**Kick-off: flying 5G base station**

Our field crews restore mobile coverage after floods and network failures. We build our own equipment, and now need a battery-powered multirotor aircraft that carries a small 5G base station and hovers as a temporary cell. Aircraft and base station both belong to this project.

- **Volume and cost:** 25 a year, at no more than €12,000 each including bought parts.
- **Payload:** the complete base station, 2 kg, held securely at 2 g. It covers the ground below it from 3.3 to 3.8 GHz and has its backhaul over the air. It takes 48 V, because crews will also run it on masts.
- **Take-off mass:** 11 kg at most.
- **Flight:** 12 minutes of hover on no more than 1,500 W.
- **Battery:** the packs we own: 22.2 V, 16 Ah, 76 x 190 x 65 mm, 1.95 kg. Crews change them without tools.
- **Safety:** with one rotor stopped, it must still hold level and heading until it lands. The pilot must be able to cut drive power without the flight controller's help.
- **Size in flight:** 1,600 mm at most over the blades.
- **Size in the van:** a 700 mm cube, propellers fitted. One person makes it ready without tools.
- **Rough handling:** a 3 g landing, also with one end of the landing gear touching first, and a 25 N push by hand at any rotor.
- **Antenna tests:** we hang the aircraft from a stand. Nothing may then stand beside or below the base station.
- **Weather:** -10 to 40 °C, with light rain.
- **Repair:** our workshop must be able to replace a crashed arm with hand tools.

Processes and suppliers are open.

**Design reasoning**

**What the brief asks in numbers**

1. **Loads.** I design for 9.5 kg at take-off, 93 N.
   - Hover takes 93/8 = 11.7 N a rotor. I allow 25 N for full thrust.
   - At 3 g one leg takes 3 x 93/2 = 140 N.
   - The base station pulls with 2 x 2 x 9.81 = 39 N.

**Staying up with one rotor stopped**

2. **Eight rotors, not six.** Within 1,600 mm, six propellers of about 500 mm would fit and hover on less power. But with one stopped, six balance only if the opposite rotor also gives nothing, so no margin is left to hold heading. With eight, thrust, tilt and yaw balance with no rotor above about 17 N.

3. **14-inch propellers on a motor circle of about 1,050 mm.** Neighbouring tips clear by about 44 mm.
   - The discs total 0.80 m², so ideal hover power is 93 N x 6.9 m/s = 640 W.
   - At an assumed 0.6 for the propeller and 0.8 for the drive that is 1,340 W, plus about 70 W for electronics.
   - The pack gives 355 Wh x 0.85 / 1,500 W = 12 minutes.

4. **Direct drive by a 400 rpm/V outrunner.** Hover needs about 134 W / 576 rad/s = 0.23 N m, against 0.3 rated. At 7,500 rpm a rotor gives about 22 N and needs 0.43 N m, against 0.5 peak. The peak draws 22 A from a 40 A controller.

**Getting 1,400 mm into a 700 mm cube**

5. **The arms fold down.** Swung sideways, the motors would still lie 2 x √(140² + 389²) = 827 mm apart. Folded up, they would stand about 840 mm high. Folded down, the arms hang beside the base station. Four arms stop at 87° instead of 90°, so that their blades clear the skids. The propellers must be parked 74 to 82° from their arms.

6. **Thrust closes the fold.** Each arm's root turns on a 4 mm pin in a bracket between the hub plates, and its back meets a step in the bracket.
   - Full thrust gives 25 N x 0.389 m = 9.7 N m. That is about 900 N on 38 mm² of stop, or 24 MPa.
   - A pointed M8 screw with a hand knob holds the arm against a downward push. It finds its seat with the arm 9° low. Three turns free it, and the upper plate keeps it captive.
   - Roots are 7075, brackets 6061.

7. **Carbon arm tubes, 25 x 23 mm.** The tube sees 25 N x 372 mm / 435 mm³ = 21 MPa outside its screw holes. The bore leaves room for the leads and their plugs.

**A hub that takes landings**

8. **Two 1.9 mm plates of 6061, 36 mm apart.** Carbon laminate would save at most 0.32 kg for the pair. The cost aim decides for aluminium: the hub plates, motor plates, battery tray and propeller washers all come from one sheet thickness.

9. **Hinged legs.** Fixed legs are simpler, but would stand beside the base station on the test stand. These swing 75° outward to level.
   - A landing gives 140 N x 0.1104 m = 15.5 N m at the pivot.
   - A 6 mm lock screw 10 mm from the pivot takes 1,550 N in double shear, 27 MPa.
   - The pivot bolt takes as much. It is stainless steel, because nickel-plated 12.9 can embrittle, and a leg could then give way on landing. On 4 mm the double shear is only 62 MPa.
   - A milled block over each leg passes the moment to both plates as a couple of 15.5/0.0379 = 410 N.
   - A lifting eye stands over each block, on the block's upper screws, because slings round the arms can slip. On the test stand it takes 93/2 = 47 N. Its 3 mm foot spans 46 mm between the screws: 47 x 46/4 = 540 N mm on 27 mm³, or 20 MPa. The pair adds about 25 g, which costs 5 W in hover.

**Battery above, antennas below**

10. **The base station hangs lowest.** On top of the hub, the metal plates and the battery would stand between the antennas and the ground. The battery box is screwed under the hub. Four hangers at its ends, each held by one of two carbon rods through the box and by a bolt, carry a cradle. The base station hangs in it on four silicone dampers, with about 10 N on each at 2 g.

11. **The base station's body is its heat sink.** A 30 W radio module presses on a finned A356 casting through a thermal pad. The 2 mm gap costs 30 x 0.002/(6 x 0.0023) = 4 K. About 0.13 m² of fin gives roughly 25 K more at an assumed 10 W/m²K. A foam gasket seals the radome. Two dipoles, at plus and minus 45°, hang 15 mm below a metal shield that reflects them downward.

**Power, signals and the stop**

12. **One distribution board between the plates.** Eight outputs feed the arms through electronic switches and fuses. A button and the control receiver's stop contact, in series, hold those switches on, so either cuts the drives without the flight controller. A 48 V converter feeds the base station's radio; its backhaul modem takes 12 V. All rotors at peak draw 8 x 22 = 176 A and the electronics about 3 A, just within the main connector's 180 A for 10 s.

13. **Leads run inside the arms.** Each arm's leads have 20 mm of slack for the fold, and a ring of combs grips them behind their plugs. The battery's leads leave by a notch in the hatch to an anti-spark plug on the rear rim.

**Making 25 a year**

- **Nylon powder printing, PA12:** box, lid, hatch, hangers, cradle, motor trays, collars, T-pieces, radome, covers, cases, camera base and post, lead ring, telemetry saddle and knobs. The cost aim decides this: moulds would be spread over 25 aircraft a year. Walls are about 2 mm, and screws end in brass inserts or nuts, or cut their own threads.
- **Laser cutting:** hub plates, motor plates, battery tray, washers and shield, all flat. The pads, gasket, slot cover and switch panels are cut from sheet too.
- **Milling and turning:** arm brackets, arm roots, leg blocks, lifting eyes, leg brackets, sockets, plugs, pillars and lock screws.
- **Investment casting:** the radio body. Milled from solid it would start as a 6 kg block.
- **Rubber moulding:** skid caps.
- **Circuit boards:** three, in FR4. The distribution board is coated against rain, except its sockets; the battery joints are brushed over once soldered.
- **Bought:** motors, propellers, speed controllers, carbon tubes cut and drilled, radio module, modem, converter, computer, flight controller, camera and receivers.

**Assembly**

1. Fit the distribution board, lead ring, main socket, pillars, leg blocks and leg brackets to the lower plate, and solder the battery pair.
2. Build each arm with its leads drawn through, key it into the plate, screw it down and plug it in.
3. Fit the legs, then close the hub with the upper plate and screw the lifting eyes onto it.
4. Fit out the box, plug in converter and modem, and screw the box on from above, through access holes in the upper plate.
5. Fit the electronics, the covers and the lock knobs.
6. Close the radio, then hang it on its cradle and hangers.
7. Slide in the battery, test without propellers, then fit them.

**Check against the brief**

- **Cost: not costed.** Printed nylon and the shared aluminium sheet serve it. Quotes for all parts and the hours of assembly must be added up before release.
- **Payload 2 kg at 2 g: to be tested.** The radio module is a 45 g bought block. If only a full radio board can be had, it adds several hundred grams, and the 2 kg and the hover must be worked out again.
- **3.3 to 3.8 GHz below, backhaul: to be tested.**
- **48 V supply: missed** for the backhaul modem, which sits in the battery box and takes 12 V. The radio gets its 48 V from a 150 W converter. The modem and its antennas must move to the base station, with a step-down converter from its 48 V. Room, heat, the effect on the dipoles and the 2 kg limit have to be worked out: modem, antennas and sockets alone add 95 + 2 x 14 = 123 g to the base station.
- **Take-off mass 11 kg: to be tested.** Estimated at 9.5 kg, and at most 10.
- **12 minutes on 1,500 W: to be tested.** The calculation leaves almost no margin, and none at 10 kg: 1,340 x (10/9.5)^1.5 + 70 = 1,520 W. The aircraft must stay under 9.9 kg, or get more efficient propellers or motors.
- **Own packs, changed without tools: met**, with two thumb screws, two straps and one plug, once each pack has that plug on its leads.
- **One rotor stopped; pilot's cut-off: to be tested.**
- **1,600 mm in flight: met**, 1,400 mm.
- **700 mm cube: met**, about 610 x 570 x 595 mm with the blades parked. Folded arms have no latch and parked blades no lock, so straps for the road come with the aircraft: one round the arms and legs, and eight short ones that tie each propeller to its arm.
- **Ready without tools: met.** One person takes off the straps, swings up each arm and turns its knob three turns; the legs travel down.
- **25 N push: to be tested**, downward at the lock screw's seat and sideways at the bracket's fork.
- **3 g landing: to be tested.** The leg's lock screw holds by calculation. A skid's end that touches first also twists the hinge, the hub plates and the printed T-pieces, and that needs a drop test. Before it, the twist of 140 N x 0.225 m = 32 N m has to be calculated through all of them.
- **Hanging stand: met.** With the legs up, which takes a hex key, nothing stands beside or below the base station. The aircraft hangs by its two lifting eyes, at 47 N each.
- **Light rain: missed.** The base station is gasketed. The motors are open, so they are a type rated for rain. The battery box is vented: the slots in its floor face down, and those in the hatch lie behind a cowl that opens downward. The cowl's mouth of 64 x 8 = 512 mm² is no tighter than the slots' 7 x 4 x 16 = 448 mm². A patch closes the service slot in the control receiver's case. But the hood's ends and the hatch's notch for the battery's leads are open, and need rain baffles. The hood's must pass the camera's and compass's leads and the computer's 10 W of heat, and the notch's must still let the hatch come off; both have to be worked out. The upper plate's three windows and the back of the camera's post, where the compass sits, are open too and need covers. Cooling behind the cowl and the baffles then has to be tested, and the whole aircraft sprayed.
- **Temperature: to be tested.** At 40 °C the radio module's case reaches about 40 + 25 + 4 = 69 °C, which its maker must allow. At -10 °C the pack gives less: its capacity must be measured cold, or packs kept warm until take-off.
- **Arm replaced with hand tools: met**, but slowly. The upper plate lifts only after all eight knob pins are driven out. Motor trays are bonded, so a broken tray costs the whole arm.

Another weak spot:

- At hover the blades pass at 2 x 5,500/60 = 183 Hz, close to the motor mount's estimated nodding frequency. The first aircraft needs a run-up with an accelerometer. If the two coincide, the tray's neck or the motor plate must be stiffened.

**Not yet in the model below**

- Rain baffles for the hood's ends and the lead notch, covers for the upper plate's windows and the camera's post, and the modem's move: no aircraft is released without them.
- The added weight must go into the hover calculation.
- The nine straps for the road, which are bought and come off before flight.

design.py (build123d, millimetres) builds the pieces and their assembly, and ends with product, the parts list, where each made piece names the folder of its shop programs. Its other words: bodies: what moves as one, the first standing still; joins: how the copies of a body hold; joints: a tree, each at 0 in the pose drawn; stops: copies that meet at the end of a range; cables: drawn only; order: each copy with the way it comes from, and how far; show: about six seconds of the product at work; carries: the load of its use; yearly: how many are made in a year; spec: the ratings, loads, sizes and flows of such a product; drives: what moves each axis; tools: tool points with their payload; balances: it walks, flies, swims or balances. Part 1 of 3:

FILE: design.py
"""Eight-rotor aircraft with folding arms that carries a 5G base station. The nose points to -y."""
import math

from build123d import *


# ---- Hub
HUB_R = 153
PLATE_T = 1.9
FLOOR_Z = 442  # top of the lower plate
HUB_GAP = 36
UNDER_Z, ROOF_Z = FLOOR_Z - PLATE_T, FLOOR_Z + HUB_GAP
DECK_Z = ROOF_Z + PLATE_T
NOTCH_W, LOWER_NOTCH_R, UPPER_NOTCH_R, NOTCH_RELIEF = 30.2, 138, 146.5, 2.5  # the lower notch takes the bracket's toes
STOP_W = 20  # a step in the lower notch is the stop of the folded arm
WINDOW_FROM, WINDOW_TO, WINDOW_HALF = 68, 106, 13  # lightening windows, radii and half angle
LOWER_WINDOWS, UPPER_WINDOWS = (45, 90, 135, 225, 270, 315), (45, 90, 135)
EDGE_BREAK, RIM_CORNER_R = 0.3, 1  # both faces of the plates are chamfered at rim, notches and windows, and the notches' mouths are rounded
LEAD_HOLE_D, WAY_D, GROMMET_LIP, GROMMET_GROOVE = 56, 16, 2, 2  # ways of the battery leads and of the deck's leads
HOOD_WAY_X, HOOD_WAY_Y, CASE_WAY_Y = 12, 7, -70
PILLAR_D, PILLAR_TAP = 6, 9
END_PILLARS = [(20, -120), (-20, 120)]
BLOCK_W, BLOCK_END, BLOCK_WEB, BLOCK_R = 18, 8, 3, 6.5  # a web between the plates over each leg
LIFT_FOOT_T, LIFT_EYE_T, LIFT_EYE_H, LIFT_EYE_D = 3, 6, 14, 10  # a lifting eye over each block, on the block's upper screws
M3_CLEAR, M4_CLEAR, M5_CLEAR = 3.4, 4.5, 5.5
PITCH = {3: 0.5, 4: 0.7, 5: 0.8, 8: 1.25, 12: 1.5}
LEAD_IN, KEY_H, KEY_PLAY = 0.5, 1.5, 0.2  # keys locate the brackets in the lower plate
PILOT = 2.3  # for 2.9 thread-forming screws
CLINCH_D, DRIVER_D = 4.2, 9  # holes for M3 clinch nuts, and for the key to reach the box's screws

# ---- Arm fold
ARMS = 8
BEARINGS = [-112.5 - 45 * k for k in range(ARMS)]  # arm 1 is left of the nose, then clockwise from above
DIHEDRAL = 5
FOLDS = [90, 87, 87, 90, 90, 87, 87, 90]  # the arms beside the legs stop sooner, so that their blades clear the skids
PARKED = 2 * [74, 76, 76, 82]  # each propeller's angle from its arm when folded: clear of floor, skids and neighbours
PIVOT_R, PIVOT_H, PIVOT_D, PIVOT_SEAT = 140, 7.5, 4, 3.98
TUBE_RISE = 13  # tube axis over the pivot
BRACKET_W, BRACKET_FRONT, BRACKET_BACK, BRACKET_STOP = 30, 6, -15, -6
BRACKET_TOE = LOWER_NOTCH_R - PIVOT_R
FORK_W, FORK_H, FORK_R, WAY_W, WAY_R = 18, 27, 1.6, 13, 4.2
BRACKET_SCREWS = [(-10.5, -10.5), (-10.5, 10.5)]
BRACKET_TAP = 8
HEAD_W, HEAD_TOP, LUG_R = FORK_W - 0.1, 5.5, 5
ROOT_COLLAR_D, ROOT_COLLAR_FROM, TUBE_FROM, ROOT_GROOVE = 29, 12, 17, (14, 0.9, 27.6)  # groove: start, width, diameter
ROOT_SPIGOT_D, SPIGOT_L, ROOT_HOLLOW, ROOT_HOLLOW_FROM = 22.9, 35, 16, 22
LEAD_WAY_H, ROOT_WAY_Z, ROOT_FLARE_X = 8, -3, -4  # the way through root and tray passes an XT30 plug, 10.2 x 5.2
ROOT_SCREW_X = 35
LOCK_D, LOCK_TIP_D, LOCK_STEM_D, LOCK_KEEPER_D = 8, 0.6, 6, 6.6  # the upper plate passes the stem but not the thread, so the screw is captive
LOCK_SEAT_D, LOCK_HOLE_D, LOCK_OFFSET = 7, 2, 0.3  # the seat lies outboard of the screw, so the cone draws the root onto its stop
LOCK_TURNS = 3  # from tight to the upper plate
LOCK_WASHER = (5.6, 12, 3)  # grips the stem, and the knob squeezes it by a fifth, so the screw doesn't shake loose
KNOB_LIFT, KNOB_BORE, KNOB_PIN, KNOB_PIN_Z = 2.4, 7.5, (2.5, 12), 3.8
KNOB_L = 33
KNOB_ROWS = [(7, 5.5), (13.5, 10), (16.5, 12), (16, 11.5), (14.5, 9.8), (13, 9), (12.5, 9.4), (10.5, 8.2), (6, 5)]  # width and height, at even steps
KNOB_ANGLES = [180, 180, 180, 180, 0, 0, 0, 0]

# ---- Arm and motor mount
TUBE_D, TUBE_BORE, ARM_TUBE_L = 25, 23, 335
MOTOR_X = 389  # from the pivot, along the tube
TUBE_END = TUBE_FROM + ARM_TUBE_L - MOTOR_X  # from the motor
COLLAR_D, COLLAR_BORE, NOSE_L, COLLAR_SEAT = 31, 25.2, 8, 14
CROSS_SCREW_X = TUBE_END - 28
TRAY_HALF, TRAY_TIP, TRAY_T, TRAY_FLOOR, TRAY_WALL, TRAY_WAY_Z = 28, 43, 11, 3, 2.5, -4  # the thickness includes the motor plate
TRAY_TOP, BUMPER_X, BUMPER_H = TRAY_T / 2 - PLATE_T, 32, 2.5
MOUNT_TIP, MOUNT_INSET, MOUNT_BORE = 30, 1.5, 12
MOUNT_TONGUE_W, MOUNT_PLAY, MOUNT_TILT = 20, 0.4, 2.3  # the plate's tongue is slid into the tray's nose over the bumper, and bonded
LIMITER = (3.2, 6, TRAY_FLOOR)  # metal sleeves carry the motor screws' force through the nylon
LEAD_SLOT_X, LEAD_PITCH = 34, 9
ESC = (50, 28, 5)
ESC_Z = TRAY_TOP - TRAY_FLOOR - ESC[2]
PLUG_D, PLUG_FROM, PLUG_TO, PLUG_Z = 7.5, 19, 40, -11.5
RED_TRAYS, RED_COLLARS = (2, 7), (2, 6, 7)

# ---- 4114 outrunner, bought complete and balanced; heights from its foot; its bearings are left out
MOTOR_D, BASE_D, BASE_H, CLIP_ROOM_D, CLIP_ROOM_H = 47, 46, 4.5, 15, 2.5
MOTOR_SCREW_R, BASE_VENT_R, BASE_VENT_D, LEAD_NOTCH = 12.5, 16.5, 9, (14, 16)  # notch: width, inner radius
STATOR_SEAT_D, STATOR_BORE, STATOR_D, STACK_Z, STACK_H, SLOTS, POST_H = 17.5, 14, 41, 7, 14, 24, 22
CAN_BORE, CAN_Z, CAN_H, MAGNET_BORE, POLES = 45, 5, 20, 41.6, 22
CAP_Z, CAP_RIM, CAP_CONE, CAP_TOP, CAP_BOSS_D, CAP_SEAT_D, CAP_NOSE_D = 23, 28.5, 29.5, 34, 23, 17, 5.6
CAP_VENTS, CAP_VENT_FROM, CAP_VENT_TO, CAP_VENT_HALF, CAP_VENT_R = 6, 13, 21.5, 22, 2.5
RIM_GROOVE_W, RIM_GROOVE_DEPTH = 1.2, 0.6
SHAFT_D, SHAFT_TOP, CLIP_D = 4, 37.5, 7
PROP_HUB_D, PROP_HUB_H, PROP_SCREWS, PROP_WASHER_D, PROP_WASHER_T = 20, 4, [(-6, 0), (6, 0)], 19, PLATE_T
BLADE = [  # radius, chord, thickness, twist, leading edge ahead and up
    (7, 13, 3, 0, 6.5, 1.9), (25, 20, 3.2, 12, 9, 3.4), (42, 32, 2.9, 21, 12, 4.6), (59, 37, 2.6, 21, 14, 5), (76, 36, 2.3, 18, 14, 4.9), (93, 33, 2, 15, 13, 4.6),
    (110, 29, 1.8, 13, 11.5, 4.3), (127, 25, 1.6, 11, 10, 4), (144, 20, 1.4, 9.5, 8, 3.7), (161, 14.5, 1.2, 8, 5.5, 3.4), (178, 7, 1, 7, 2, 3.1)]
PROP_ANGLES = [165, 35, 160, 90, 100, 30, 140, 15]

# ---- Legs
LEG_X, LEG_Z, SPLAY, LEG_FOLD = 142, 426, 15, 75
EYE_R, EYE_GAP, EYE_FRONT, EYE_BACK, FORK_LEAD_IN = 15, 10, -19, 12.5, 1  # the front eye is thicker, for the lock screw's thread
EYE_H, EYE_W = UNDER_Z - LEG_Z, EYE_BACK - EYE_FRONT
LEG_FLANGE_L, LEG_FLANGE_T, LEG_KEY = 56, 3, (8, 28)
LEG_SCREW_Y = 23
LEG_SCREWS = [(x, y) for x in (-5.5, 5.5) for y in (-LEG_SCREW_Y, LEG_SCREW_Y)]
REAMED = 0.03  # over a ground pin or shoulder
LEG_BOLT_D, LEG_BOLT_L = 4, 30  # a shoulder screw, whose lock nut sets the hinge's friction
LEG_LOCK_D, LEG_LOCK_L, LEG_LOCK_THREAD, LEG_LOCK_R = 6, 20, 5, 10  # the lock is an ISO 7379 shoulder screw, from behind
LEG_LOCK_BORE = LEG_LOCK_L + 1  # the shoulder doesn't bottom, so the head draws the eyes onto the tongue
LEG_LOCK_TURNS = 28
TONGUE_T, NECK_W, NECK_R, TOE, LOBE = EYE_GAP - 0.1, 12, 2.5, 7, 15
SOCKET_D, SOCKET_BORE, SOCKET_TOP, SOCKET_FLOOR, SOCKET_END, SOCKET_BOLT, SOCKET_FLATS = 29, 25.1, 22, 27, 50, 43, 28
LEG_PLUG_BORE = 12  # a bonded plug keeps the tube round in the socket
SEAT_L, SEAT_D = 7, 9.5
SKID_D, SKID_BORE, SKID_L = 16, 14, 450
FOOT_D, FOOT_L, FOOT_END = 28, 22, 5
LEG_L = (LEG_Z - FOOT_D / 2) / math.cos(math.radians(SPLAY))
LEG_TUBE_L = 389
TEE_D, TEE_TOP, TEE_BEAD, TEE_SLEEVE_D, TEE_SLEEVE_L, TEE_BOLT_Z = 30, 27, 1, 21, 44, 19.5
TEE_SEAT = LEG_L - SOCKET_FLOOR - LEG_TUBE_L

# ---- Battery box
BOX_W, BOX_L, BOX_Z, BOX_H, BOX_WALL, BOX_R = 184, 224, 337, 95, 2, 6
LID_H = UNDER_Z - BOX_Z - BOX_H
BOX_SCREWS = [(x, y) for x in (-85, 85) for y in (-105, 105)]
BOX_SCREW_CLEAR = 4.8  # ISO 273 coarse, in lid and lower plate: it takes up the printed box's scatter
ROD_X, ROD_Z, ROD_D, ROD_BORE = 75, 381, 12, 10
HANGER_T, HANGER_BOLT, HANGER_FOOT = 8, 18, 50  # bolt and foot screw below the rod
HATCH_W, HATCH_H, HATCH_T, DOOR_W, DOOR_H, HATCH_SCREW_X, HATCH_Z = 119, 94, 3, 98, 88, 55, 384
LEAD_GATE_W, LEAD_GATE_Z, BATTERY_LEAD_GAP = 22, 417, 12  # the battery's leads leave by a notch in the hatch
BATTERY, BATTERY_Y = (76, 190, 65), -10
SLIDE_W, SLIDE_L, SLIDE_Z, SLIDE_PLAY, PAD_T = 90, 214, 344, 0.5, 2
FUNNEL_FROM, FUNNEL_TO, SLIDE_NOSE, SLIDE_EAR = 90, 102, (2.5, 8), (3, 4)  # the grooves open to the door's size; the ears let the tray in one way only
STRAP_YS, STRAP_W, STRAP_T = (-65, 15), 20, 1.5
BATTERY_Z = SLIDE_Z + PLATE_T + PAD_T
UNIT_X, UNIT_Y, UNIT_W, UNIT_L, UNIT_EAR = 67, -25, 34, 110, 61
UNIT_Z = BOX_Z + 8  # the bosses under converter and modem keep their screws' points inside the floor
MAIN_PLUG_Y, MAIN_PLUG_Z, MAIN_EAR = 152, FLOOR_Z + 6, 20  # on the hub's rear rim, in the open
BACKHAUL_X, BACKHAUL_Z, BACKHAUL_REACH, BACKHAUL_D, BACKHAUL_L, BULKHEAD_L = 80, 404, 21, 10, 80, 11  # the modem's two antennas hang behind the box

# ---- Radio
RADIO_W, RADIO_R, RADIO_Z, SEAM_Z = 232, 45, 226, 273
RADIO_BASE_T, SHOULDER_H, SHOULDER_TOP, SHOULDER_WALL = 3, 33, (216, 204, 42), 3
CHANNEL_W, FINS, FIN_PITCH, FIN_T, FIN_H = 144, 8, 16.5, 2.5, 41
RADIO_POSTS = [(x * 3.5 * FIN_PITCH, y) for x in (-1, 1) for y in (-60, 60)]
RADIO_POST_D, POST_TAP, STACK_TAP = 10, 11, 8
RADOME_SCREWS = [(x, y) for x in (-100, 100) for y in (-88, 0, 88)]
RADOME_SEAT, RADOME_SEAT_D, RADOME_SINK_D, RADOME_BOSS_D, RADOME_WALL, LEDGE_W = 6, 6.2, 7.5, 14, 2, 8
GASKET_T, GASKET_GAP, GASKET_PIP_D = 3, 2, 7
GLANDS, VENT, PORT_D, PORT_PAD = [(-84, 56), (84, 56)], (84, 33), 12, 8
COVER_W, COVER_L, COVER_H = 138, 200, 6
COVER_Z = SEAM_Z + FIN_H
DAMPER_Z, DAMPER_H, DAMPER_D, DAMPER_NECK, DAMPER_FOOT = COVER_Z + COVER_H, 10, 16, 13, 4
CRADLE_Z, CRADLE_W, CRADLE_H, CRADLE_DECK = DAMPER_Z + DAMPER_FOOT, 180, 12, 3
BOARD_T, SHIELD_T = 1.6, 0.91
STACK = (8, 15, 15)  # standoffs from the body down; the shield is the antennas' reflector
STANDOFF_FLATS, STANDOFF_STUD, STANDOFF_RELIEF = 5.5, 6, 0.75
MAIN_BOARD, SHIELD, ANTENNA_BOARD = (132, 140), (140, 148), (150, 150)
MAIN_BOARD_Z = SEAM_Z - STACK[0] - BOARD_T
SHIELD_Z = MAIN_BOARD_Z - STACK[1] - SHIELD_T
ANTENNA_Z = SHIELD_Z - STACK[2] - BOARD_T
RADIO_MODULE, THERMAL_PAD_T = (50, 50, 6), 2.5
COAX_X, COAX_Y, RADIO_INLET_Y = 30, -64, 42
INLET_PEG, JACK_PEGS = (61, RADIO_INLET_Y), [(-58, RADIO_INLET_Y + s * 11.43 / 2) for s in (-1, 1)]  # Micro-Fit and RJ45 sockets

# ---- Distribution board
POWER_BOARD_R, POWER_BOARD_LIFT, POWER_POST_R = 64, 8, 44  # the radius is to the flats of an octagon that faces the arms
POWER_BOARD_Z = FLOOR_Z + POWER_BOARD_LIFT
BATTERY_PAD_X, BATTERY_PAD_Y = 7, 38
PAYLOAD_SOCKET, MODEM_SOCKET = (10, -10), (-10, -10)  # XT30 and JST XH, underneath
SIGNAL_HEADER, RAIL_SOCKETS = (0, 22), [(-20, 32), (19, 32)]  # 5 V on a six-pin JST GH, 12 V on a two-pin JST XH: neither plug fits the other's socket
SWITCH_SOCKETS = [(-18, -34), (18, -34), (-9, -34)]  # left button, right button, the control receiver's stop contact
ARM_SOCKETS = (-9.5, -4.5, 10)  # plus, minus and signal, beside the arm's line
ARM_LEADS, ARM_LEAD_Z = (3, 3, 1.6), POWER_BOARD_LIFT + BOARD_T + 2.5
LEAD_RING_R, LEAD_RING_W, LEAD_RING_T, COMB_W, COMB_H, COMB_SCREW_Y = 83, 8, 2.5, 28, 16.5, 3  # its combs grip the arms' leads behind their plugs

# ---- Top deck
CAMERA_Z, CAMERA_FRONT, SHELL, CAMERA, CAMERA_SCREW_X = 579, -112, (116, 32, 32), (107, 24, 27), 22.5
LENSES = [(-44, 9), (-19.5, 5), (0, 9), (19.5, 5), (44, 9)]
POST_W, POST_D, POST_WALL = 42, 14, 3.5
POST_Y = CAMERA_FRONT + SHELL[2] - POST_D / 2
FOOTPLATE, GUARD_W, GUARD_H, GUARD_D = (70, 40, 7), 65, 71, 15
FOOTPLATE_Y = -96
POST_SCREWS, GUARD_SCREWS = [(-14, POST_Y), (14, POST_Y)], [(-8, -103), (8, -103)]
CASE_Y, CASE_L, CASE_WALL = -63, 74, 2
CASES = {  # middle, width, height, button across and up, window width, bottom and top
    "left": (-67, 45, 41, -3.5, 17, 21, 2, 27), "right": (67, 48, 49, 6, 25, 22, 16, 36)}
CASE_SCREW_Y, CASE_SCREW_INSET, PANEL, PANEL_T = -4, 6.5, 29, 2
SERVICE_SLOT, SLOT_COVER_T = (24, 9, 7), 1  # the slot's width, height and middle, in the right case
WELL_D, WELL_BOSS_D, WELL_FLOOR = 6.5, 9.5, 2.5  # cases and hood are screwed down from above
HOOD_W, HOOD_L, HOOD_H = 84, 124, 41
HOOD_SCREWS = [(x, y) for x in (-36.5, 36.5) for y in (6, 46)]
COMPUTER, COMPUTER_Y, COMPUTER_EARS = (76, 52, 34), -34, [(33, 31), (-33, -31)]
CONTROLLER, CONTROLLER_Y, CONTROLLER_PAD_T = (54, 39, 16), 40, 4
SMA_D, SMA_PITCH = 6.35, 0.706  # 1/4-36 antenna thread
TELEMETRY, TELEMETRY_D, TELEMETRY_L, SADDLE_X = (11, -140, FLOOR_Z + 14.5), 8, 21, 15
COMPASS, COMPASS_Z = (22, 16, 6), 548  # high in the camera's post, far from the battery's leads
BUTTON_HEAD_D = 16

UP, DOWN = (Align.CENTER, Align.CENTER, Align.MIN), (Align.CENTER, Align.CENTER, Align.MAX)
CUT = Mode.SUBTRACT


def polar(radius, angle):
    return radius * math.cos(math.radians(angle)), radius * math.sin(math.radians(angle))


def turn(point, angle):
    (c, s), (x, y) = polar(1, angle), point
    return x * c - y * s, x * s + y * c


def outline(points, plane=Plane.XY):
    """A closed sketch through corners (x, y) or (x, y, radius)."""
    with BuildSketch(plane) as sketch:
        Polygon(*[p[:2] for p in points], align=None)
        for x, y, radius in [p for p in points if len(p) > 2]:
            fillet(sketch.vertices().sort_by_distance((x, y, 0))[0], radius)
    return sketch.sketch


def rounded(width, length, radius, z=0.0, at=(0, 0)):
    """A rectangle with round corners, lying at height z."""
    with BuildSketch(Plane.XY.offset(z)) as sketch:
        with Locations(at):
            RectangleRounded(width, length, radius)
    return sketch.sketch


def sector(inner, outer, half, radius, angle):
    """Corners of a four-sided window between two radii."""
    return [(*polar(r, angle + a), radius) for r, a in ((inner, -half), (outer, -half), (outer, half), (inner, half))]


def facing(point, way):
    """A place at the point whose z axis looks along the way."""
    return Location(Plane(origin=point, z_dir=way))


def level(points, z, way=1):
    """Places at one height that look up, or down."""
    return [facing((x, y, z), (0, 0, way)) for x, y in points]


def holes(places, d, depth):
    with Locations(*places):
        Cylinder(d / 2, depth, align=DOWN, mode=CUT)


def bosses(places, d, depth):
    with Locations(*places):
        Cylinder(d / 2, depth, align=DOWN)


def tapped(places, d, depth):
    """Blind threads, with the core drilled four pitches deeper."""
    holes(places, d, depth)
    holes(places, d - PITCH[d], depth + 4 * PITCH[d])


def block(x0, x1, y0, y1, z0, z1, mode=Mode.ADD):
    with Locations((min(x0, x1), min(y0, y1), min(z0, z1))):
        Box(abs(x1 - x0), abs(y1 - y0), abs(z1 - z0), align=Align.MIN, mode=mode)


def on_arms(points):
    """Points given about an arm's pivot, for all the arms."""
    return [turn((PIVOT_R + x, y), a) for a in BEARINGS for x, y in points]


LEG_PLACES = [(LEG_X, 0), (-LEG_X, 0)]
BLOCK_SCREWS = [(leg + x, y) for leg, _ in LEG_PLACES for x, y in LEG_SCREWS]
RING_SCREWS = [turn((LEAD_RING_R, COMB_SCREW_Y), a) for a in BEARINGS[::2]]
POWER_POSTS = [polar(POWER_POST_R, 45 + 90 * k) for k in range(4)]
MOTOR_SCREWS = [polar(MOTOR_SCREW_R, 45 + 90 * k) for k in range(4)]
BASE_VENTS = [polar(BASE_VENT_R, a) for a in (90, 180, 270)]
CASE_SCREWS = [(x + s * (w / 2 - CASE_SCREW_INSET), CASE_Y + CASE_SCREW_Y) for x, w, *_ in CASES.values() for s in (-1, 1)]
DECK_WAYS = [(x, CASE_WAY_Y) for x, *_ in CASES.values()] + [(s * HOOD_WAY_X, HOOD_WAY_Y) for s in (-1, 1)]
COMPUTER_SCREWS = [(x, COMPUTER_Y + y) for x, y in COMPUTER_EARS]
DECK_NUTS = COMPUTER_SCREWS + CASE_SCREWS + HOOD_SCREWS
SADDLE_SCREW = (TELEMETRY[0] + SADDLE_X, TELEMETRY[1] + 9)
UNIT_SCREWS = [(x, UNIT_Y + y) for x in (-UNIT_X, UNIT_X) for y in (-UNIT_EAR, UNIT_EAR)]
MAIN_SCREWS = [(x, MAIN_PLUG_Y - 12) for x in (-MAIN_EAR, MAIN_EAR)]
INDEX_HOLES = [polar(LEG_LOCK_R, -90 - SPLAY - a) for a in (0, LEG_FOLD)]  # in the tongue: leg down, leg up


# ================================================================ Hub
def hub_plan(notch_r, window_angles):
    with BuildSketch() as plan:
        Circle(HUB_R)
        with PolarLocations(notch_r + 20, ARMS, BEARINGS[0]):
            RectangleRounded(40, NOTCH_W, 1, mode=CUT)
        fillet(plan.edges().filter_by(GeomType.LINE).vertices().group_by(SortBy.DISTANCE, tol_digits=2)[-1], RIM_CORNER_R)
        for angle in window_angles:
            add(outline(sector(WINDOW_FROM, WINDOW_TO, WINDOW_HALF, 6, angle)), mode=CUT)
    return plan.sketch


def hub_plate(plan, screws, machined):
    """Unmachined, it is the blank as the laser cuts it."""
    with BuildPart() as plate:
        extrude(plan, PLATE_T, dir=(0, 0, 1))
        if machined:
            edges = plate.edges().group_by(Axis.Z)
            chamfer(edges[0] + edges[-1], EDGE_BREAK)
        holes(level(on_arms(BRACKET_SCREWS) + BLOCK_SCREWS + END_PILLARS + screws, PLATE_T), M3_CLEAR, PLATE_T)
    return plate.part


def stop_radius(fold):
    """Where the underside of a folded root meets the lower plate, at the foot of its chamfer."""
    lean = math.radians(90 + DIHEDRAL - fold)
    return PIVOT_R + (PIVOT_H + EDGE_BREAK) * math.tan(lean) - LUG_R / math.cos(lean)


def lower_plan():
    """Each notch has a step that stops the folded arm, and reliefs for the bracket's toes."""
    with BuildSketch() as plan:
        add(hub_plan(LOWER_NOTCH_R, LOWER_WINDOWS))
        for bearing, fold in zip(BEARINGS, FOLDS):
            with Locations(polar(stop_radius(fold) + 5, bearing)):
                RectangleRounded(10, STOP_W, 0.9, rotation=bearing, mode=CUT)
        with Locations(*on_arms([(BRACKET_TOE + 0.5, s * (NOTCH_W / 2 - 0.5)) for s in (-1, 1)])):
            Circle(NOTCH_RELIEF / 2, mode=CUT)
    return plan.sketch


def make_lower_plate(machined=True):
    with BuildPart() as plate:
        add(hub_plate(lower_plan(), POWER_POSTS + RING_SCREWS + MAIN_SCREWS + [SADDLE_SCREW], machined))
        with BuildSketch():
            with Locations(*LEG_PLACES):
                SlotOverall(LEG_KEY[1] + KEY_PLAY, LEG_KEY[0] + KEY_PLAY, rotation=90)
        extrude(amount=PLATE_T, mode=CUT)
        holes(level(BOX_SCREWS, PLATE_T), BOX_SCREW_CLEAR, PLATE_T)
        holes(level([(0, 0)], PLATE_T), LEAD_HOLE_D, PLATE_T)
    return plate.part


def make_upper_plate(machined=True):
    with BuildPart() as plate:
        add(hub_plate(hub_plan(UPPER_NOTCH_R, UPPER_WINDOWS), POST_SCREWS + GUARD_SCREWS, machined))
        holes(level(BOX_SCREWS, PLATE_T), DRIVER_D, PLATE_T)
        if machined:
            holes(level(DECK_NUTS, PLATE_T), CLINCH_D, PLATE_T)
        holes(level(on_arms([(0, 0)]), PLATE_T), LOCK_KEEPER_D, PLATE_T)
        holes(level(DECK_WAYS, PLATE_T), WAY_D, PLATE_T)
    return plate.part


def make_grommet(hole, bore, outside):
    """The plate's upper face is at z = 0."""
    r, inner, outer, under = hole / 2, bore / 2, outside / 2, -GROMMET_GROOVE
    with BuildPart() as grommet:
        revolve(outline([(inner, under - GROMMET_LIP, 0.4), (outer, under - GROMMET_LIP, 0.8), (outer, under, 0.8), (r, under), (r, 0), (outer, 0, 0.8),
                         (outer, GROMMET_LIP, 0.8), (inner, GROMMET_LIP, 0.4)], Plane.XZ), Axis.Z)
    return grommet.part


def make_pillar():
    with BuildPart() as pillar:
        Cylinder(PILLAR_D / 2, HUB_GAP, align=UP)
        chamfer(pillar.edges().filter_by(GeomType.CIRCLE), 0.3)
        tapped(level([(0, 0)], HUB_GAP) + level([(0, 0)], 0, -1), 3, PILLAR_TAP)
    return pillar.part


def block_plan():
    end, inner, half = LEG_SCREW_Y + BLOCK_END / 2, LEG_SCREW_Y - BLOCK_END / 2, BLOCK_W / 2
    side = [(half, -end, 3), (half, -inner, 0.8), (BLOCK_WEB / 2, -inner, BLOCK_R), (BLOCK_WEB / 2, inner, BLOCK_R), (half, inner, 0.8), (half, end, 3)]
    return outline(side + [(-x, -y, r) for x, y, r in side])


def make_leg_block():
    """Hands the leg's moment to both plates in their planes."""
    with BuildPart() as web:
        extrude(block_plan(), HUB_GAP, dir=(0, 0, 1))
        tapped(level(LEG_SCREWS, HUB_GAP) + level(LEG_SCREWS, 0, -1), 3, PILLAR_TAP)
    return web.part


def make_lifting_eye():
    """Stands on the upper plate; a sling's hook passes through it along y."""
    half, top = BLOCK_W / 2, LIFT_EYE_H + BLOCK_W / 2
    with BuildPart() as eye:
        extrude(rounded(BLOCK_W, 2 * LEG_SCREW_Y + BLOCK_END, 3), LIFT_FOOT_T)
        extrude(outline([(-half, 0), (half, 0), (half, top, half - 0.1), (-half, top, half - 0.1)], Plane.XZ), LIFT_EYE_T / 2, both=True)
        for side in (-1, 1):
            place = facing((0, side * LIFT_EYE_T / 2, LIFT_EYE_H), (0, side, 0))
            holes([place], LIFT_EYE_D, LIFT_EYE_T)
            mouth(place, LIFT_EYE_D, 1)
        holes(level(LEG_SCREWS, LIFT_FOOT_T), M3_CLEAR, LIFT_FOOT_T)
    return eye.part


def make_lead_ring():
    """Eight combs on a ring. Each lead snaps into a bore that squeezes its silicone, so the fold can't tug at the plugs."""
    with BuildPart(mode=Mode.PRIVATE) as comb:
        extrude(rounded(LEAD_RING_W, COMB_W, 1.5), COMB_H)
        with BuildSketch(Plane.YZ):
            for y, d in zip(ARM_SOCKETS, ARM_LEADS):
                with Locations((y, ARM_LEAD_Z)):
                    Circle(0.47 * d)
                    Polygon((-0.3 * d, 0), (0.3 * d, 0), (0.5 * d, COMB_H - ARM_LEAD_Z), (-0.5 * d, COMB_H - ARM_LEAD_Z), align=None)
        extrude(amount=LEAD_RING_W, both=True, mode=CUT)
    with BuildPart() as ring:
        add(make_ring(2 * LEAD_RING_R - LEAD_RING_W + 3, 2 * LEAD_RING_R + LEAD_RING_W - 1, LEAD_RING_T))
        with PolarLocations(LEAD_RING_R, ARMS, BEARINGS[0]):
            add(comb.part)
        holes(level(RING_SCREWS, 0, -1), PILOT, 9)
    return ring.part


def make_power_board():
    with BuildPart() as board:
        with BuildSketch():
            RegularPolygon(POWER_BOARD_R, ARMS, major_radius=False)
        extrude(amount=BOARD_T)
        holes(level(POWER_POSTS, BOARD_T), 3.2, BOARD_T)
        holes(level([(s * BATTERY_PAD_X, BATTERY_PAD_Y) for s in (-1, 1)], BOARD_T), 4.4, BOARD_T)
    return board.part


def make_telemetry_saddle():
    """Stands on the lower plate; the stick lies along x."""
    height = TELEMETRY[2] - FLOOR_Z
    with BuildPart() as saddle:
        extrude(outline([(-6.5, 0), (13, 0), (13, 10, 2), (6.5, 10), (6.5, height + 6.5, 6), (-6.5, height + 6.5, 6)], Plane.YZ), 3.5, both=True)
        holes([facing((4, 0, height), (1, 0, 0))], TELEMETRY_D + 0.2, 8)
        holes(level([(0, SADDLE_SCREW[1] - TELEMETRY[1])], 0, -1), PILOT, 8.5)
    return saddle.part


# ================================================================ Arm fold
def gate(width, radius):
    """An opening in the bracket, as y and z."""
    return [(-width / 2, -5), (width / 2, -5), (width / 2, FORK_H, radius), (-width / 2, FORK_H, radius)]


def mouth(place, d, size):
    """A lead-in at the start of a hole."""
    with Locations(place):
        Cone(d / 2, d / 2 + size, size, align=DOWN, mode=CUT)


BRACKET_SECTION = [(s * (BRACKET_W / 2 - inset), z) for s in (1, -1) for inset, z in ((LEAD_IN, -KEY_H), (0, LEAD_IN - KEY_H), (0, HUB_GAP))[::s]]


def make_arm_bracket():
    """A portal between the plates, with two toes that drop into the plate's notch. The step behind its fork is the stop that thrust presses on."""
    pin = facing((0, BRACKET_W / 2, PIVOT_H), (0, 1, 0))
    with BuildPart() as bracket:
        extrude(outline(BRACKET_SECTION, Plane.YZ.offset(BRACKET_BACK)), BRACKET_FRONT - BRACKET_BACK, dir=(1, 0, 0))
        block(BRACKET_BACK, BRACKET_TOE, -BRACKET_W, BRACKET_W, -KEY_H, 0, CUT)
        for width, radius, back in ((FORK_W, FORK_R, BRACKET_STOP), (WAY_W, WAY_R, BRACKET_BACK)):
            extrude(outline(gate(width, radius), Plane.YZ.offset(back)), BRACKET_FRONT - back, dir=(1, 0, 0), mode=CUT)
        for width, radius, x, way in ((FORK_W, FORK_R, BRACKET_FRONT, 1), (WAY_W, WAY_R, BRACKET_BACK, -1)):
            extrude(outline(gate(width, radius), Plane.YZ.offset(x - way * LEAD_IN)), way * LEAD_IN, taper=-45, mode=CUT)
        holes([pin], PIVOT_SEAT, BRACKET_W)
        mouth(pin, PIVOT_SEAT, LEAD_IN)
        holes(level([(0, 0)], HUB_GAP), LOCK_D, HUB_GAP - FORK_H)
        tapped(level(BRACKET_SCREWS, HUB_GAP) + level(BRACKET_SCREWS, 0, -1), 3, BRACKET_TAP)
    return bracket.part


def root_back(height):
    """A point of the root's stop face, which stands upright when the arm is open."""
    x, z = turn((BRACKET_STOP, height), -DIHEDRAL)
    return x, z - TUBE_RISE


ROOT_LUG = -TUBE_RISE - LUG_R
ROOT_HEAD = [(ROOT_COLLAR_FROM, HEAD_TOP), (root_back(TUBE_RISE + HEAD_TOP - 0.5)[0], HEAD_TOP, 2.5), root_back(6), (-LUG_R, ROOT_LUG, LUG_R), (ROOT_COLLAR_FROM, ROOT_LUG)]
ROOT_END = TUBE_FROM + SPIGOT_L
ROOT_LOCK_WAY = (polar(1, DIHEDRAL)[1], 0, polar(1, DIHEDRAL)[0])
ROOT_LOCK_AT = Vector(LOCK_OFFSET + (TUBE_RISE + HEAD_TOP) * math.tan(math.radians(DIHEDRAL)), 0, HEAD_TOP)
ROOT_SECTION = [(-HEAD_W / 2, ROOT_LUG), (HEAD_W / 2, ROOT_LUG), (HEAD_W / 2, HEAD_TOP, FORK_R), (-HEAD_W / 2, HEAD_TOP, FORK_R)]


def lead_way(x, z):
    with BuildSketch(Plane.YZ.offset(x)) as way:
        with Locations((0, z)):
            SlotOverall(WAY_W, LEAD_WAY_H)
    return way.sketch


def make_arm_root():
    """Along x, on the tube's axis. The spigot is bonded into the tube; the leads' way is flared where they bend over it."""
    collar, spigot, (groove, width, groove_d) = ROOT_COLLAR_D / 2, ROOT_SPIGOT_D / 2, ROOT_GROOVE
    pin = facing((0, HEAD_W / 2, -TUBE_RISE), (0, 1, 0))
    with BuildPart() as root:
        extrude(outline(ROOT_HEAD, Plane.XZ), HEAD_W, both=True)
        extrude(outline(ROOT_SECTION, Plane.YZ), ROOT_END, both=True, mode=Mode.INTERSECT)
        revolve(outline([(ROOT_COLLAR_FROM, 0), (ROOT_END, 0), (ROOT_END, spigot - 0.8), (ROOT_END - 0.8, spigot), (TUBE_FROM, spigot),
                         (TUBE_FROM, collar - 1), (TUBE_FROM - 1, collar), (groove + width, collar), (groove + width, groove_d / 2), (groove, groove_d / 2),
                         (groove, collar), (ROOT_COLLAR_FROM, collar)]), Axis.X)
        holes([facing((ROOT_END, 0, 0), (1, 0, 0))], ROOT_HOLLOW, ROOT_END - ROOT_HOLLOW_FROM)
        extrude(lead_way(ROOT_FLARE_X, ROOT_WAY_Z), ROOT_HOLLOW_FROM - ROOT_FLARE_X, mode=CUT)
        extrude(lead_way(ROOT_FLARE_X, ROOT_WAY_Z), -2, taper=-45, mode=CUT)
        holes([pin], PIVOT_D + REAMED, HEAD_W)
        mouth(pin, PIVOT_D + REAMED, LEAD_IN)
        with Locations(facing(ROOT_LOCK_AT, ROOT_LOCK_WAY)):
            CounterSinkHole(LOCK_HOLE_D / 2, LOCK_SEAT_D / 2, HEAD_TOP, 90)
        holes(level([(ROOT_SCREW_X, 0)], -spigot, -1), 3, 5)
    return root.part


LOCK_Z = PIVOT_H + (TUBE_RISE + HEAD_TOP) / polar(1, DIHEDRAL)[0] + LOCK_OFFSET * (1 + polar(1, DIHEDRAL)[1]) - LOCK_SEAT_D / 2  # the cone's apex, over the lower plate
LOCK_THREAD = HUB_GAP - LOCK_TURNS * PITCH[LOCK_D] - LOCK_Z
KNOB_Z = HUB_GAP + PLATE_T + KNOB_LIFT - LOCK_Z
LOCK_L = KNOB_Z + KNOB_BORE


def make_lock_screw():
    """The origin is at the cone's apex. The point finds the seat of an arm that hangs nine degrees low, and draws it home."""
    tip, r, stem = LOCK_TIP_D / 2, LOCK_D / 2, LOCK_STEM_D / 2
    with BuildPart() as screw:
        revolve(outline([(0, tip), (tip, tip), (r, r), (r, LOCK_THREAD), (stem, LOCK_THREAD), (stem, LOCK_L - LEAD_IN), (stem - LEAD_IN, LOCK_L), (0, LOCK_L)], Plane.XZ), Axis.Z)
        holes([facing((0, stem, KNOB_Z + KNOB_PIN_Z), (0, 1, 0))], KNOB_PIN[0], LOCK_STEM_D)
    return screw.part


def make_lock_knob():
    with BuildPart() as knob:
        sections = []
        for k, (width, height) in enumerate(KNOB_ROWS):
            plane = Plane.YZ.offset(KNOB_L * (k / (len(KNOB_ROWS) - 1) - 0.5))
            sections.append(outline([(-width / 2, -1), (width / 2, -1), (width / 2, height, 0.42 * width), (-width / 2, height, 0.42 * width)], plane))
        loft(sections)
        block(-KNOB_L, KNOB_L, -KNOB_L, KNOB_L, -2, 0, CUT)
        holes(level([(0, 0)], 0, -1), LOCK_STEM_D + 0.2, KNOB_BORE)
        holes([facing((0, KNOB_L / 2, KNOB_PIN_Z), (0, 1, 0))], KNOB_PIN[0], KNOB_L)
    return knob.part


# ================================================================ Arm
def carbon_tube(d, bore, length, cross_holes=()):
    """Roll-wrapped tube along z, bought cut and cross-drilled: (height, way, diameter, depth)."""
    with BuildPart() as tube:
        Cylinder(d / 2, length, align=UP)
        Cylinder(bore / 2, length, align=UP, mode=CUT)
        for z, way, size, depth in cross_holes:
            holes([facing(Vector(0, 0, z) + Vector(way) * d / 2, way)], size, depth)
    return tube.part


def make_arm_tube():
    return carbon_tube(TUBE_D, TUBE_BORE, ARM_TUBE_L, [(ROOT_SCREW_X - TUBE_FROM, (1, 0, 0), 3.2, 4), (ARM_TUBE_L + CROSS_SCREW_X - TUBE_END, (0, 1, 0), 2.4, TUBE_D)])


def make_tube_collar():
    """Keeps the tube's end from splitting on the tray's spigot. It shares the tray's origin."""
    with BuildPart() as collar:
        with Locations(facing((TUBE_END, 0, 0), (-1, 0, 0))):
            Cylinder(COLLAR_D / 2, SPIGOT_L, align=UP)
            fillet(collar.edges().filter_by(GeomType.CIRCLE).sort_by(Axis.X)[0], 1.5)
            Cylinder(COLLAR_BORE / 2, SPIGOT_L, align=UP, mode=CUT)
        for side in (-1, 1):
            place = [facing((CROSS_SCREW_X, side * COLLAR_D / 2, 0), (0, side, 0))]
            holes(place, 4.8, COLLAR_D / 2 - COLLAR_SEAT)
            holes(place, 2.5, 5)
            y, z = polar(COLLAR_D / 2, -45)
            holes([facing((CROSS_SCREW_X, side * y, z), (0, side * y, z))], 3, 5)  # for the epoxy
    return collar.part


def mirrored(half):
    return half + [(p[0], -p[1], *p[2:]) for p in half[::-1]]


def make_motor_tray():
    """The origin is under the motor, on the tube's axis. The motor plate lies on top, and the controller in the recess below."""
    bottom, neck, inner, nose, tip = -TRAY_T / 2, COLLAR_D / 2 - 0.5, TRAY_HALF - TRAY_WALL, TUBE_END + NOSE_L, TRAY_TOP + BUMPER_H
    spigot, start = TUBE_BORE / 2 - 0.1, TUBE_END - SPIGOT_L
    with BuildPart() as tray:
        plan = mirrored([(TUBE_END + 1, neck), (nose, neck), (-12, TRAY_HALF, 20), (TRAY_TIP, TRAY_HALF, 25)])
        extrude(outline(plan, Plane.XY.offset(bottom)), tip - bottom, dir=(0, 0, 1))
        seat = [(TUBE_END, TRAY_TOP), (BUMPER_X, TRAY_TOP), (BUMPER_X + BUMPER_H, tip), (TUBE_END, tip)]
        extrude(outline(seat, Plane.XZ), TRAY_HALF, both=True, mode=CUT)  # leaves a bumper at the tip
        revolve(outline([(start, 0), (nose, 0), (nose, COLLAR_D / 2, 3), (TUBE_END, COLLAR_D / 2), (TUBE_END, spigot), (start + 1, spigot), (start, spigot - 1)]), Axis.X)
        block(TUBE_END - MOUNT_PLAY, nose, -MOUNT_TONGUE_W / 2 - 0.1, MOUNT_TONGUE_W / 2 + 0.1, TRAY_TOP, TRAY_T / 2 + MOUNT_PLAY, CUT)
        recess = mirrored([(nose, 11.5), (-11, inner, 18), (28, inner, 12)])
        extrude(outline(recess, Plane.XY.offset(bottom)), TRAY_TOP - TRAY_FLOOR - bottom, dir=(0, 0, 1), mode=CUT)
        extrude(lead_way(start, TRAY_WAY_Z), SPIGOT_L + NOSE_L, mode=CUT)
        extrude(rounded(7, 2 * LEAD_PITCH + 7, 3, bottom, (LEAD_SLOT_X, 0)), tip - bottom, mode=CUT)
        holes(level(MOTOR_SCREWS, TRAY_TOP), LIMITER[1] + 0.2, TRAY_FLOOR)
        holes(level(BASE_VENTS[::2], TRAY_TOP), BASE_VENT_D, TRAY_FLOOR)
        holes([facing((CROSS_SCREW_X, spigot, 0), (0, 1, 0))], 1.7, 2 * spigot)
    return tray.part


def make_motor_plate():
    """Bonded on the tray, it stiffens the neck and spreads the motor's heat."""
    half, nose, tongue = TRAY_HALF - MOUNT_INSET, TUBE_END + NOSE_L + MOUNT_PLAY, MOUNT_TONGUE_W / 2
    with BuildPart() as plate:
        plan = mirrored([(TUBE_END, tongue, 1.5), (nose, tongue), (nose, COLLAR_D / 2 - MOUNT_INSET), (-12, half, 20), (MOUNT_TIP, half, 14)])
        extrude(outline(plan), PLATE_T, dir=(0, 0, 1))
        holes(level(MOTOR_SCREWS, PLATE_T), M3_CLEAR, PLATE_T)
        holes(level(BASE_VENTS[::2], PLATE_T), BASE_VENT_D, PLATE_T)
        holes(level([(0, 0)], PLATE_T), MOUNT_BORE, PLATE_T)
        extrude(rounded(12, LEAD_NOTCH[0] + 4, 3, at=(MOUNT_TIP, 0)), PLATE_T, mode=CUT)  # for the phase leads
    return plate.part


def make_speed_controller():
    """Potted on an aluminium plate that the motor's four screws hold."""
    with BuildPart() as unit:
        extrude(rounded(ESC[0], ESC[1], 5), ESC[2])
        with GridLocations(0, 3, 1, 3):
            Box(34, 1.5, 1.2, align=UP, mode=CUT)
        holes(level(MOTOR_SCREWS, ESC[2]), M3_CLEAR, ESC[2])
    return unit.part


def make_phase_plug():
    """Three sleeved bullets in a row, with a tab for the controller's pads."""
    tab_top = ESC_Z - PLUG_Z
    with BuildPart() as plug:
        for y in (-LEAD_PITCH, 0, LEAD_PITCH):
            sleeve = outline([(PLUG_FROM, y), (PLUG_TO, y), (PLUG_TO, y + PLUG_D / 2, 2.5), (PLUG_FROM, y + PLUG_D / 2, 1.5)])
            revolve(sleeve, Axis((0, y, 0), (1, 0, 0)))
        block(PLUG_FROM + 1, PLUG_FROM + 5.5, -LEAD_PITCH - 1, LEAD_PITCH + 1, -1, tab_top)
    return plug.part


# ================================================================ Motor
def rim_groove(radius, z):
    """Corners of a groove in a rim, from below."""
    low, high, floor = z - RIM_GROOVE_W / 2, z + RIM_GROOVE_W / 2, radius - RIM_GROOVE_DEPTH
    return [(radius, low), (floor, low), (floor, high), (radius, high)]


def make_motor_base():
    post, bore, rim = STATOR_BORE / 2, SHAFT_D / 2 + REAMED, BASE_D / 2
    with BuildPart() as base:
        revolve(outline([(CLIP_ROOM_D / 2, 0), (rim, 0), *rim_groove(rim, BASE_H / 2), (rim, BASE_H), (STATOR_SEAT_D / 2, BASE_H), (STATOR_SEAT_D / 2, STACK_Z),
                         (post, STACK_Z), (post, POST_H), (bore, POST_H), (bore, CLIP_ROOM_H), (CLIP_ROOM_D / 2, CLIP_ROOM_H)], Plane.XZ), Axis.Z)
        holes(level(MOTOR_SCREWS, BASE_H), 3, BASE_H)
        holes(level(BASE_VENTS, BASE_H), BASE_VENT_D, BASE_H)
        extrude(rounded(20, LEAD_NOTCH[0], 3, at=(LEAD_NOTCH[1] + 10, 0)), BASE_H, mode=CUT)
    return base.part


def make_stator():
    """Laminated star with 24 wound teeth."""
    with BuildPart() as stator:
        with BuildSketch():
            Circle(12)
            with PolarLocations(STATOR_D / 2 - 4.6, SLOTS):
                Rectangle(9, 1.6)
            with PolarLocations(STATOR_D / 2 - 0.6, SLOTS):
                Rectangle(1, 3.9)
            Circle(STATOR_BORE / 2, mode=CUT)
        extrude(amount=STACK_H)
        with BuildSketch(Plane.XY.offset(-1.5)):
            with PolarLocations(16, SLOTS):
                Trapezoid(4.3, 6.4, 83, rotation=90)
        extrude(amount=STACK_H + 3)
    return stator.part


def make_rotor_can():
    with BuildPart() as can:
        Cylinder(MOTOR_D / 2, CAN_H, align=UP)
        Cylinder(CAN_BORE / 2, CAN_H, align=UP, mode=CUT)
    return can.part


def make_magnet_ring():
    with BuildPart() as ring:
        with BuildSketch():
            Circle(CAN_BORE / 2)
            Circle(MAGNET_BORE / 2, mode=CUT)
            with PolarLocations(MAGNET_BORE / 2, POLES):
                Rectangle(2, 0.8, mode=CUT)
        extrude(amount=STACK_H)
    return ring.part


def make_rotor_cap():
    """With the shaft that its maker presses in, and the shaft's clip; it shares the base's origin. Its boss seats the propeller."""
    rim, step, shaft, top = MOTOR_D / 2, CAN_BORE / 2, SHAFT_D / 2, CAN_Z + CAN_H
    clip = [(0, 1), (CLIP_D / 2, 1), (CLIP_D / 2, CLIP_ROOM_H - 0.1), (shaft, CLIP_ROOM_H - 0.1)]
    with BuildPart() as cap:
        revolve(outline([*clip, (shaft, POST_H + 0.1), (CAP_NOSE_D / 2, POST_H + 0.1), (CAP_NOSE_D / 2, CAP_Z), (step, CAP_Z), (step, top), (rim, top),
                         *rim_groove(rim, (top + CAP_RIM) / 2), (rim, CAP_RIM - 0.3), (rim - 0.3, CAP_RIM), (CAP_BOSS_D / 2, CAP_CONE), (CAP_SEAT_D / 2, CAP_TOP),
                         (shaft, CAP_TOP), (shaft, SHAFT_TOP - 0.3), (shaft - 0.3, SHAFT_TOP), (0, SHAFT_TOP)], Plane.XZ), Axis.Z)
        for k in range(CAP_VENTS):
            window = sector(CAP_VENT_FROM, CAP_VENT_TO, CAP_VENT_HALF, CAP_VENT_R, 360 * k / CAP_VENTS)
            extrude(outline(window, Plane.XY.offset(CAP_Z)), CAP_TOP, dir=(0, 0, 1), mode=CUT)
        holes(level(PROP_SCREWS, CAP_TOP), 3, CAP_TOP - CAP_Z)
    return cap.part


def blade_section(radius, chord, thickness, twist, ahead, up, hand):
    """A cambered section across the blade, which points along x."""
    def at(share, rise):
        y, z = turn((-share * chord, rise * thickness), twist)
        return Vector(radius, hand * (ahead + y), up + z)
    upper = [at(0, 0), at(0.08, 0.33), at(0.35, 0.55), at(0.7, 0.4), at(1, 0.08)]
    lower = [at(1, -0.08), at(0.7, -0.25), at(0.35, -0.42), at(0.08, -0.28), at(0, 0)]
    steps = [0, 1, 2.5, 4, 5]
    return Face(Wire([Edge.make_spline(upper, parameters=steps), Edge.make_line(upper[-1], lower[0]), Edge.make_spline(lower, parameters=[5 - s for s in steps[::-1]])]))


def propeller(hand):
    """14 x 5.5 inch; hand 1 turns anticlockwise, seen from above. Seat: 4 mm centre, two M3 at 12 mm."""
    with BuildPart() as prop:
        Cylinder(PROP_HUB_D / 2, PROP_HUB_H, rotation=(0, 0, 90), align=UP)
        blade = loft([blade_section(*row, hand) for row in BLADE], mode=Mode.PRIVATE)
        with PolarLocations(0, 2):
            add(blade)
        holes(level([(0, 0)], PROP_HUB_H), SHAFT_D + 0.1, PROP_HUB_H)
        holes(level(PROP_SCREWS, PROP_HUB_H), 3.2, PROP_HUB_H)
    return prop.part


def make_propeller_cw():
    return propeller(-1)


def make_propeller_ccw():
    return propeller(1)

def make_propeller_washer():
    with BuildPart() as washer:
        Cylinder(PROP_WASHER_D / 2, PROP_WASHER_T, align=UP)
        holes(level(PROP_SCREWS, PROP_WASHER_T), 3.2, PROP_WASHER_T)
    return washer.part


# ================================================================ Legs
def make_leg_bracket():
    """Two eyes under a flange with a key; the origin is on the pivot. It is the same left and right."""
    roof, gap, lock = EYE_H - LEG_FLANGE_T, EYE_GAP / 2, facing((0, EYE_BACK, -LEG_LOCK_R), (0, 1, 0))
    fork = [(gap, roof), (gap, FORK_LEAD_IN - EYE_R), (gap + FORK_LEAD_IN, -EYE_R)]
    with BuildPart() as bracket:
        with BuildSketch(Plane.XZ.offset(-EYE_BACK)):
            Circle(EYE_R)
            Rectangle(2 * EYE_R, 2 * EYE_R, align=(Align.CENTER, Align.MIN), mode=CUT)
            Rectangle(2 * EYE_R, roof, align=(Align.CENTER, Align.MIN))
        extrude(amount=EYE_W)
        extrude(outline(fork + [(-y, z) for y, z in fork[::-1]], Plane.YZ), EYE_R, both=True, mode=CUT)
        extrude(rounded(2 * EYE_R, LEG_FLANGE_L, 3, roof), LEG_FLANGE_T)
        with BuildSketch(Plane.XY.offset(EYE_H)):
            SlotOverall(LEG_KEY[1], LEG_KEY[0], rotation=90)
        extrude(amount=KEY_H)
        chamfer(bracket.edges().group_by(Axis.Z)[-1], LEAD_IN)
        holes(level(LEG_SCREWS, EYE_H), M3_CLEAR, LEG_FLANGE_T)
        holes([facing((0, EYE_BACK, 0), (0, 1, 0))], LEG_BOLT_D + REAMED, EYE_W)
        holes([lock], LEG_LOCK_THREAD, EYE_W)
        holes([lock], LEG_LOCK_D - 0.2, LEG_LOCK_BORE + 0.5)
        holes([lock], LEG_LOCK_D + REAMED, LEG_LOCK_BORE)
        mouth(lock, LEG_LOCK_D + REAMED, LEAD_IN)
    return bracket.part


def toe(x, drop, angle):
    """A point of the tongue that lies under the bracket's flange when the leg is at that angle."""
    return turn((x, EYE_H - LEG_FLANGE_T - drop), -angle)


NECK = [(NECK_W / 2 + 3, -SOCKET_TOP - 1), (NECK_W / 2 + 3, -SOCKET_TOP), (NECK_W / 2, -SOCKET_TOP, NECK_R), (NECK_W / 2, -12, 3)]
TONGUE = [*NECK, toe(TOE, 0, SPLAY + LEG_FOLD), toe(2, 0, SPLAY + LEG_FOLD), (*toe(0, -1, SPLAY + LEG_FOLD / 2), 7), toe(-2, 0, SPLAY), toe(-TOE, 0, SPLAY),
          (-LOBE, 3, 6), (-LOBE, -7, 6), (-NECK_W / 2 - 3, -12), (-NECK_W / 2, -15, 3), *[(-p[0], *p[1:]) for p in NECK[2::-1]]]


def make_leg_socket():
    """The origin is on the pivot, and the leg points down. The tongue's two toes are the stops."""
    r = SOCKET_D / 2
    with BuildPart() as socket:
        revolve(outline([(0, -SOCKET_TOP), (r - 1, -SOCKET_TOP), (r, -SOCKET_TOP - 1), (r, -SOCKET_END), (SOCKET_BORE / 2 + 0.5, -SOCKET_END),
                         (SOCKET_BORE / 2, 0.5 - SOCKET_END), (SOCKET_BORE / 2, -SOCKET_FLOOR), (0, -SOCKET_FLOOR)], Plane.XZ), Axis.Z)
        extrude(outline(TONGUE, Plane.XZ), TONGUE_T / 2, both=True)
        holes([facing((0, TONGUE_T / 2, 0), (0, 1, 0))], LEG_BOLT_D + REAMED, TONGUE_T)
        holes([facing((x, TONGUE_T / 2, z), (0, 1, 0)) for x, z in INDEX_HOLES], LEG_LOCK_D + REAMED, TONGUE_T)
        with BuildSketch(Plane.XZ):  # seats for the heads of the two screws
            with Locations(*[(s * (SOCKET_FLATS + SEAT_D) / 2, -SOCKET_BOLT) for s in (-1, 1)]):
                SlotCenterToCenter(SEAT_L, SEAT_D, rotation=90)
        extrude(amount=r, both=True, mode=CUT)
        holes([facing((r, 0, -SOCKET_BOLT), (1, 0, 0))], M3_CLEAR, SOCKET_D)
    return socket.part


def make_leg_plug():
    """Its top is at z = 0, flush with the tube's end."""
    r = ROOT_SPIGOT_D / 2
    with BuildPart() as plug:
        revolve(outline([(LEG_PLUG_BORE / 2, 0), (r, 0), (r, 0.8 - SPIGOT_L), (r - 0.8, -SPIGOT_L), (LEG_PLUG_BORE / 2, -SPIGOT_L)], Plane.XZ), Axis.Z)
        holes([facing((r, 0, SOCKET_FLOOR - SOCKET_BOLT), (1, 0, 0))], 3, 2 * r)
    return plug.part


def make_leg_tube():
    return carbon_tube(TUBE_D, TUBE_BORE, LEG_TUBE_L, [(TEE_BOLT_Z - TEE_SEAT, (0, 1, 0), 3.2, TUBE_D), (LEG_TUBE_L + SOCKET_FLOOR - SOCKET_BOLT, (1, 0, 0), M3_CLEAR, TUBE_D)])


def make_skid_tube():
    return carbon_tube(SKID_D, SKID_BORE, SKID_L, [(SKID_L / 2, (1, 0, 0), 3.2, SKID_D)])


def make_tee():
    """The origin is on the skid's axis. The leg sits in the cup and over a spigot."""
    r, spigot, sleeve = TEE_D / 2, TUBE_BORE / 2 - 0.1, TEE_SLEEVE_D / 2
    bead = [(r, TEE_TOP - 3 * TEE_BEAD), (r + TEE_BEAD, TEE_TOP - 2 * TEE_BEAD), (r + TEE_BEAD, TEE_TOP, TEE_BEAD)]
    with BuildPart() as tee:
        revolve(outline([(0, -6), (6, -6), (10, 2), (r, 4, 1.5), *bead, (COLLAR_BORE / 2, TEE_TOP), (COLLAR_BORE / 2, TEE_SEAT), (spigot, TEE_SEAT),
                         (spigot, 49), (spigot - 1, 50), (8, 50), (8, 25), (0, 25)], Plane.XZ), Axis.Z)
        end = [facing((0, TEE_SLEEVE_L / 2, 0), (0, 1, 0))]
        bosses(end, TEE_SLEEVE_D, TEE_SLEEVE_L)
        holes(end, SKID_D + 0.2, TEE_SLEEVE_L)
        bosses([facing((0, r, TEE_BOLT_Z), (0, 1, 0))], 8, 1.5)  # seat of the lock nut
        holes([facing((0, r, TEE_BOLT_Z), (0, 1, 0))], 3.2, TEE_D)
        with Locations(facing((0, -r, TEE_BOLT_Z), (0, -1, 0))):
            Cone(1.5, 3.4, 1.9, align=DOWN, mode=CUT)
        holes(level([(0, 0)], -sleeve, -1), 3.2, 30)
        holes(level([(0, 0)], -sleeve, -1), 6.4, 0.5)
        with BuildSketch(Plane.XY.offset(TEE_SEAT)):
            RegularPolygon(2.85, 6, major_radius=False)  # trap for the skid bolt's nut
        extrude(amount=15, mode=CUT)
    return tee.part


def make_skid_cap():
    """Its mouth is at z = 0."""
    r = FOOT_D / 2
    with BuildPart() as cap:
        revolve(outline([(SKID_D / 2 + 0.7, 0), (r, 0, 3), (r, FOOT_L - 4, 3), (r - 3, FOOT_L, 2), (0, FOOT_L), (0, FOOT_L - FOOT_END),
                         (SKID_D / 2 - 0.2, FOOT_L - FOOT_END), (SKID_D / 2 - 0.2, 1)], Plane.XZ), Axis.Z)
    return cap.part


# ================================================================ Battery box
def at_ends(x, z):
    """Places on the box's front and back, left and right, that look outward."""
    return [facing((sx * x, sy * BOX_L / 2, z), (0, sy, 0)) for sy in (-1, 1) for sx in (-1, 1)]


def upright(width, height, y, z):
    """A rectangle across the box that faces the front."""
    return outline([(sx * width / 2, z + sz * height / 2) for sx, sz in ((-1, -1), (1, -1), (1, 1), (-1, 1))], Plane.XZ.offset(-y))
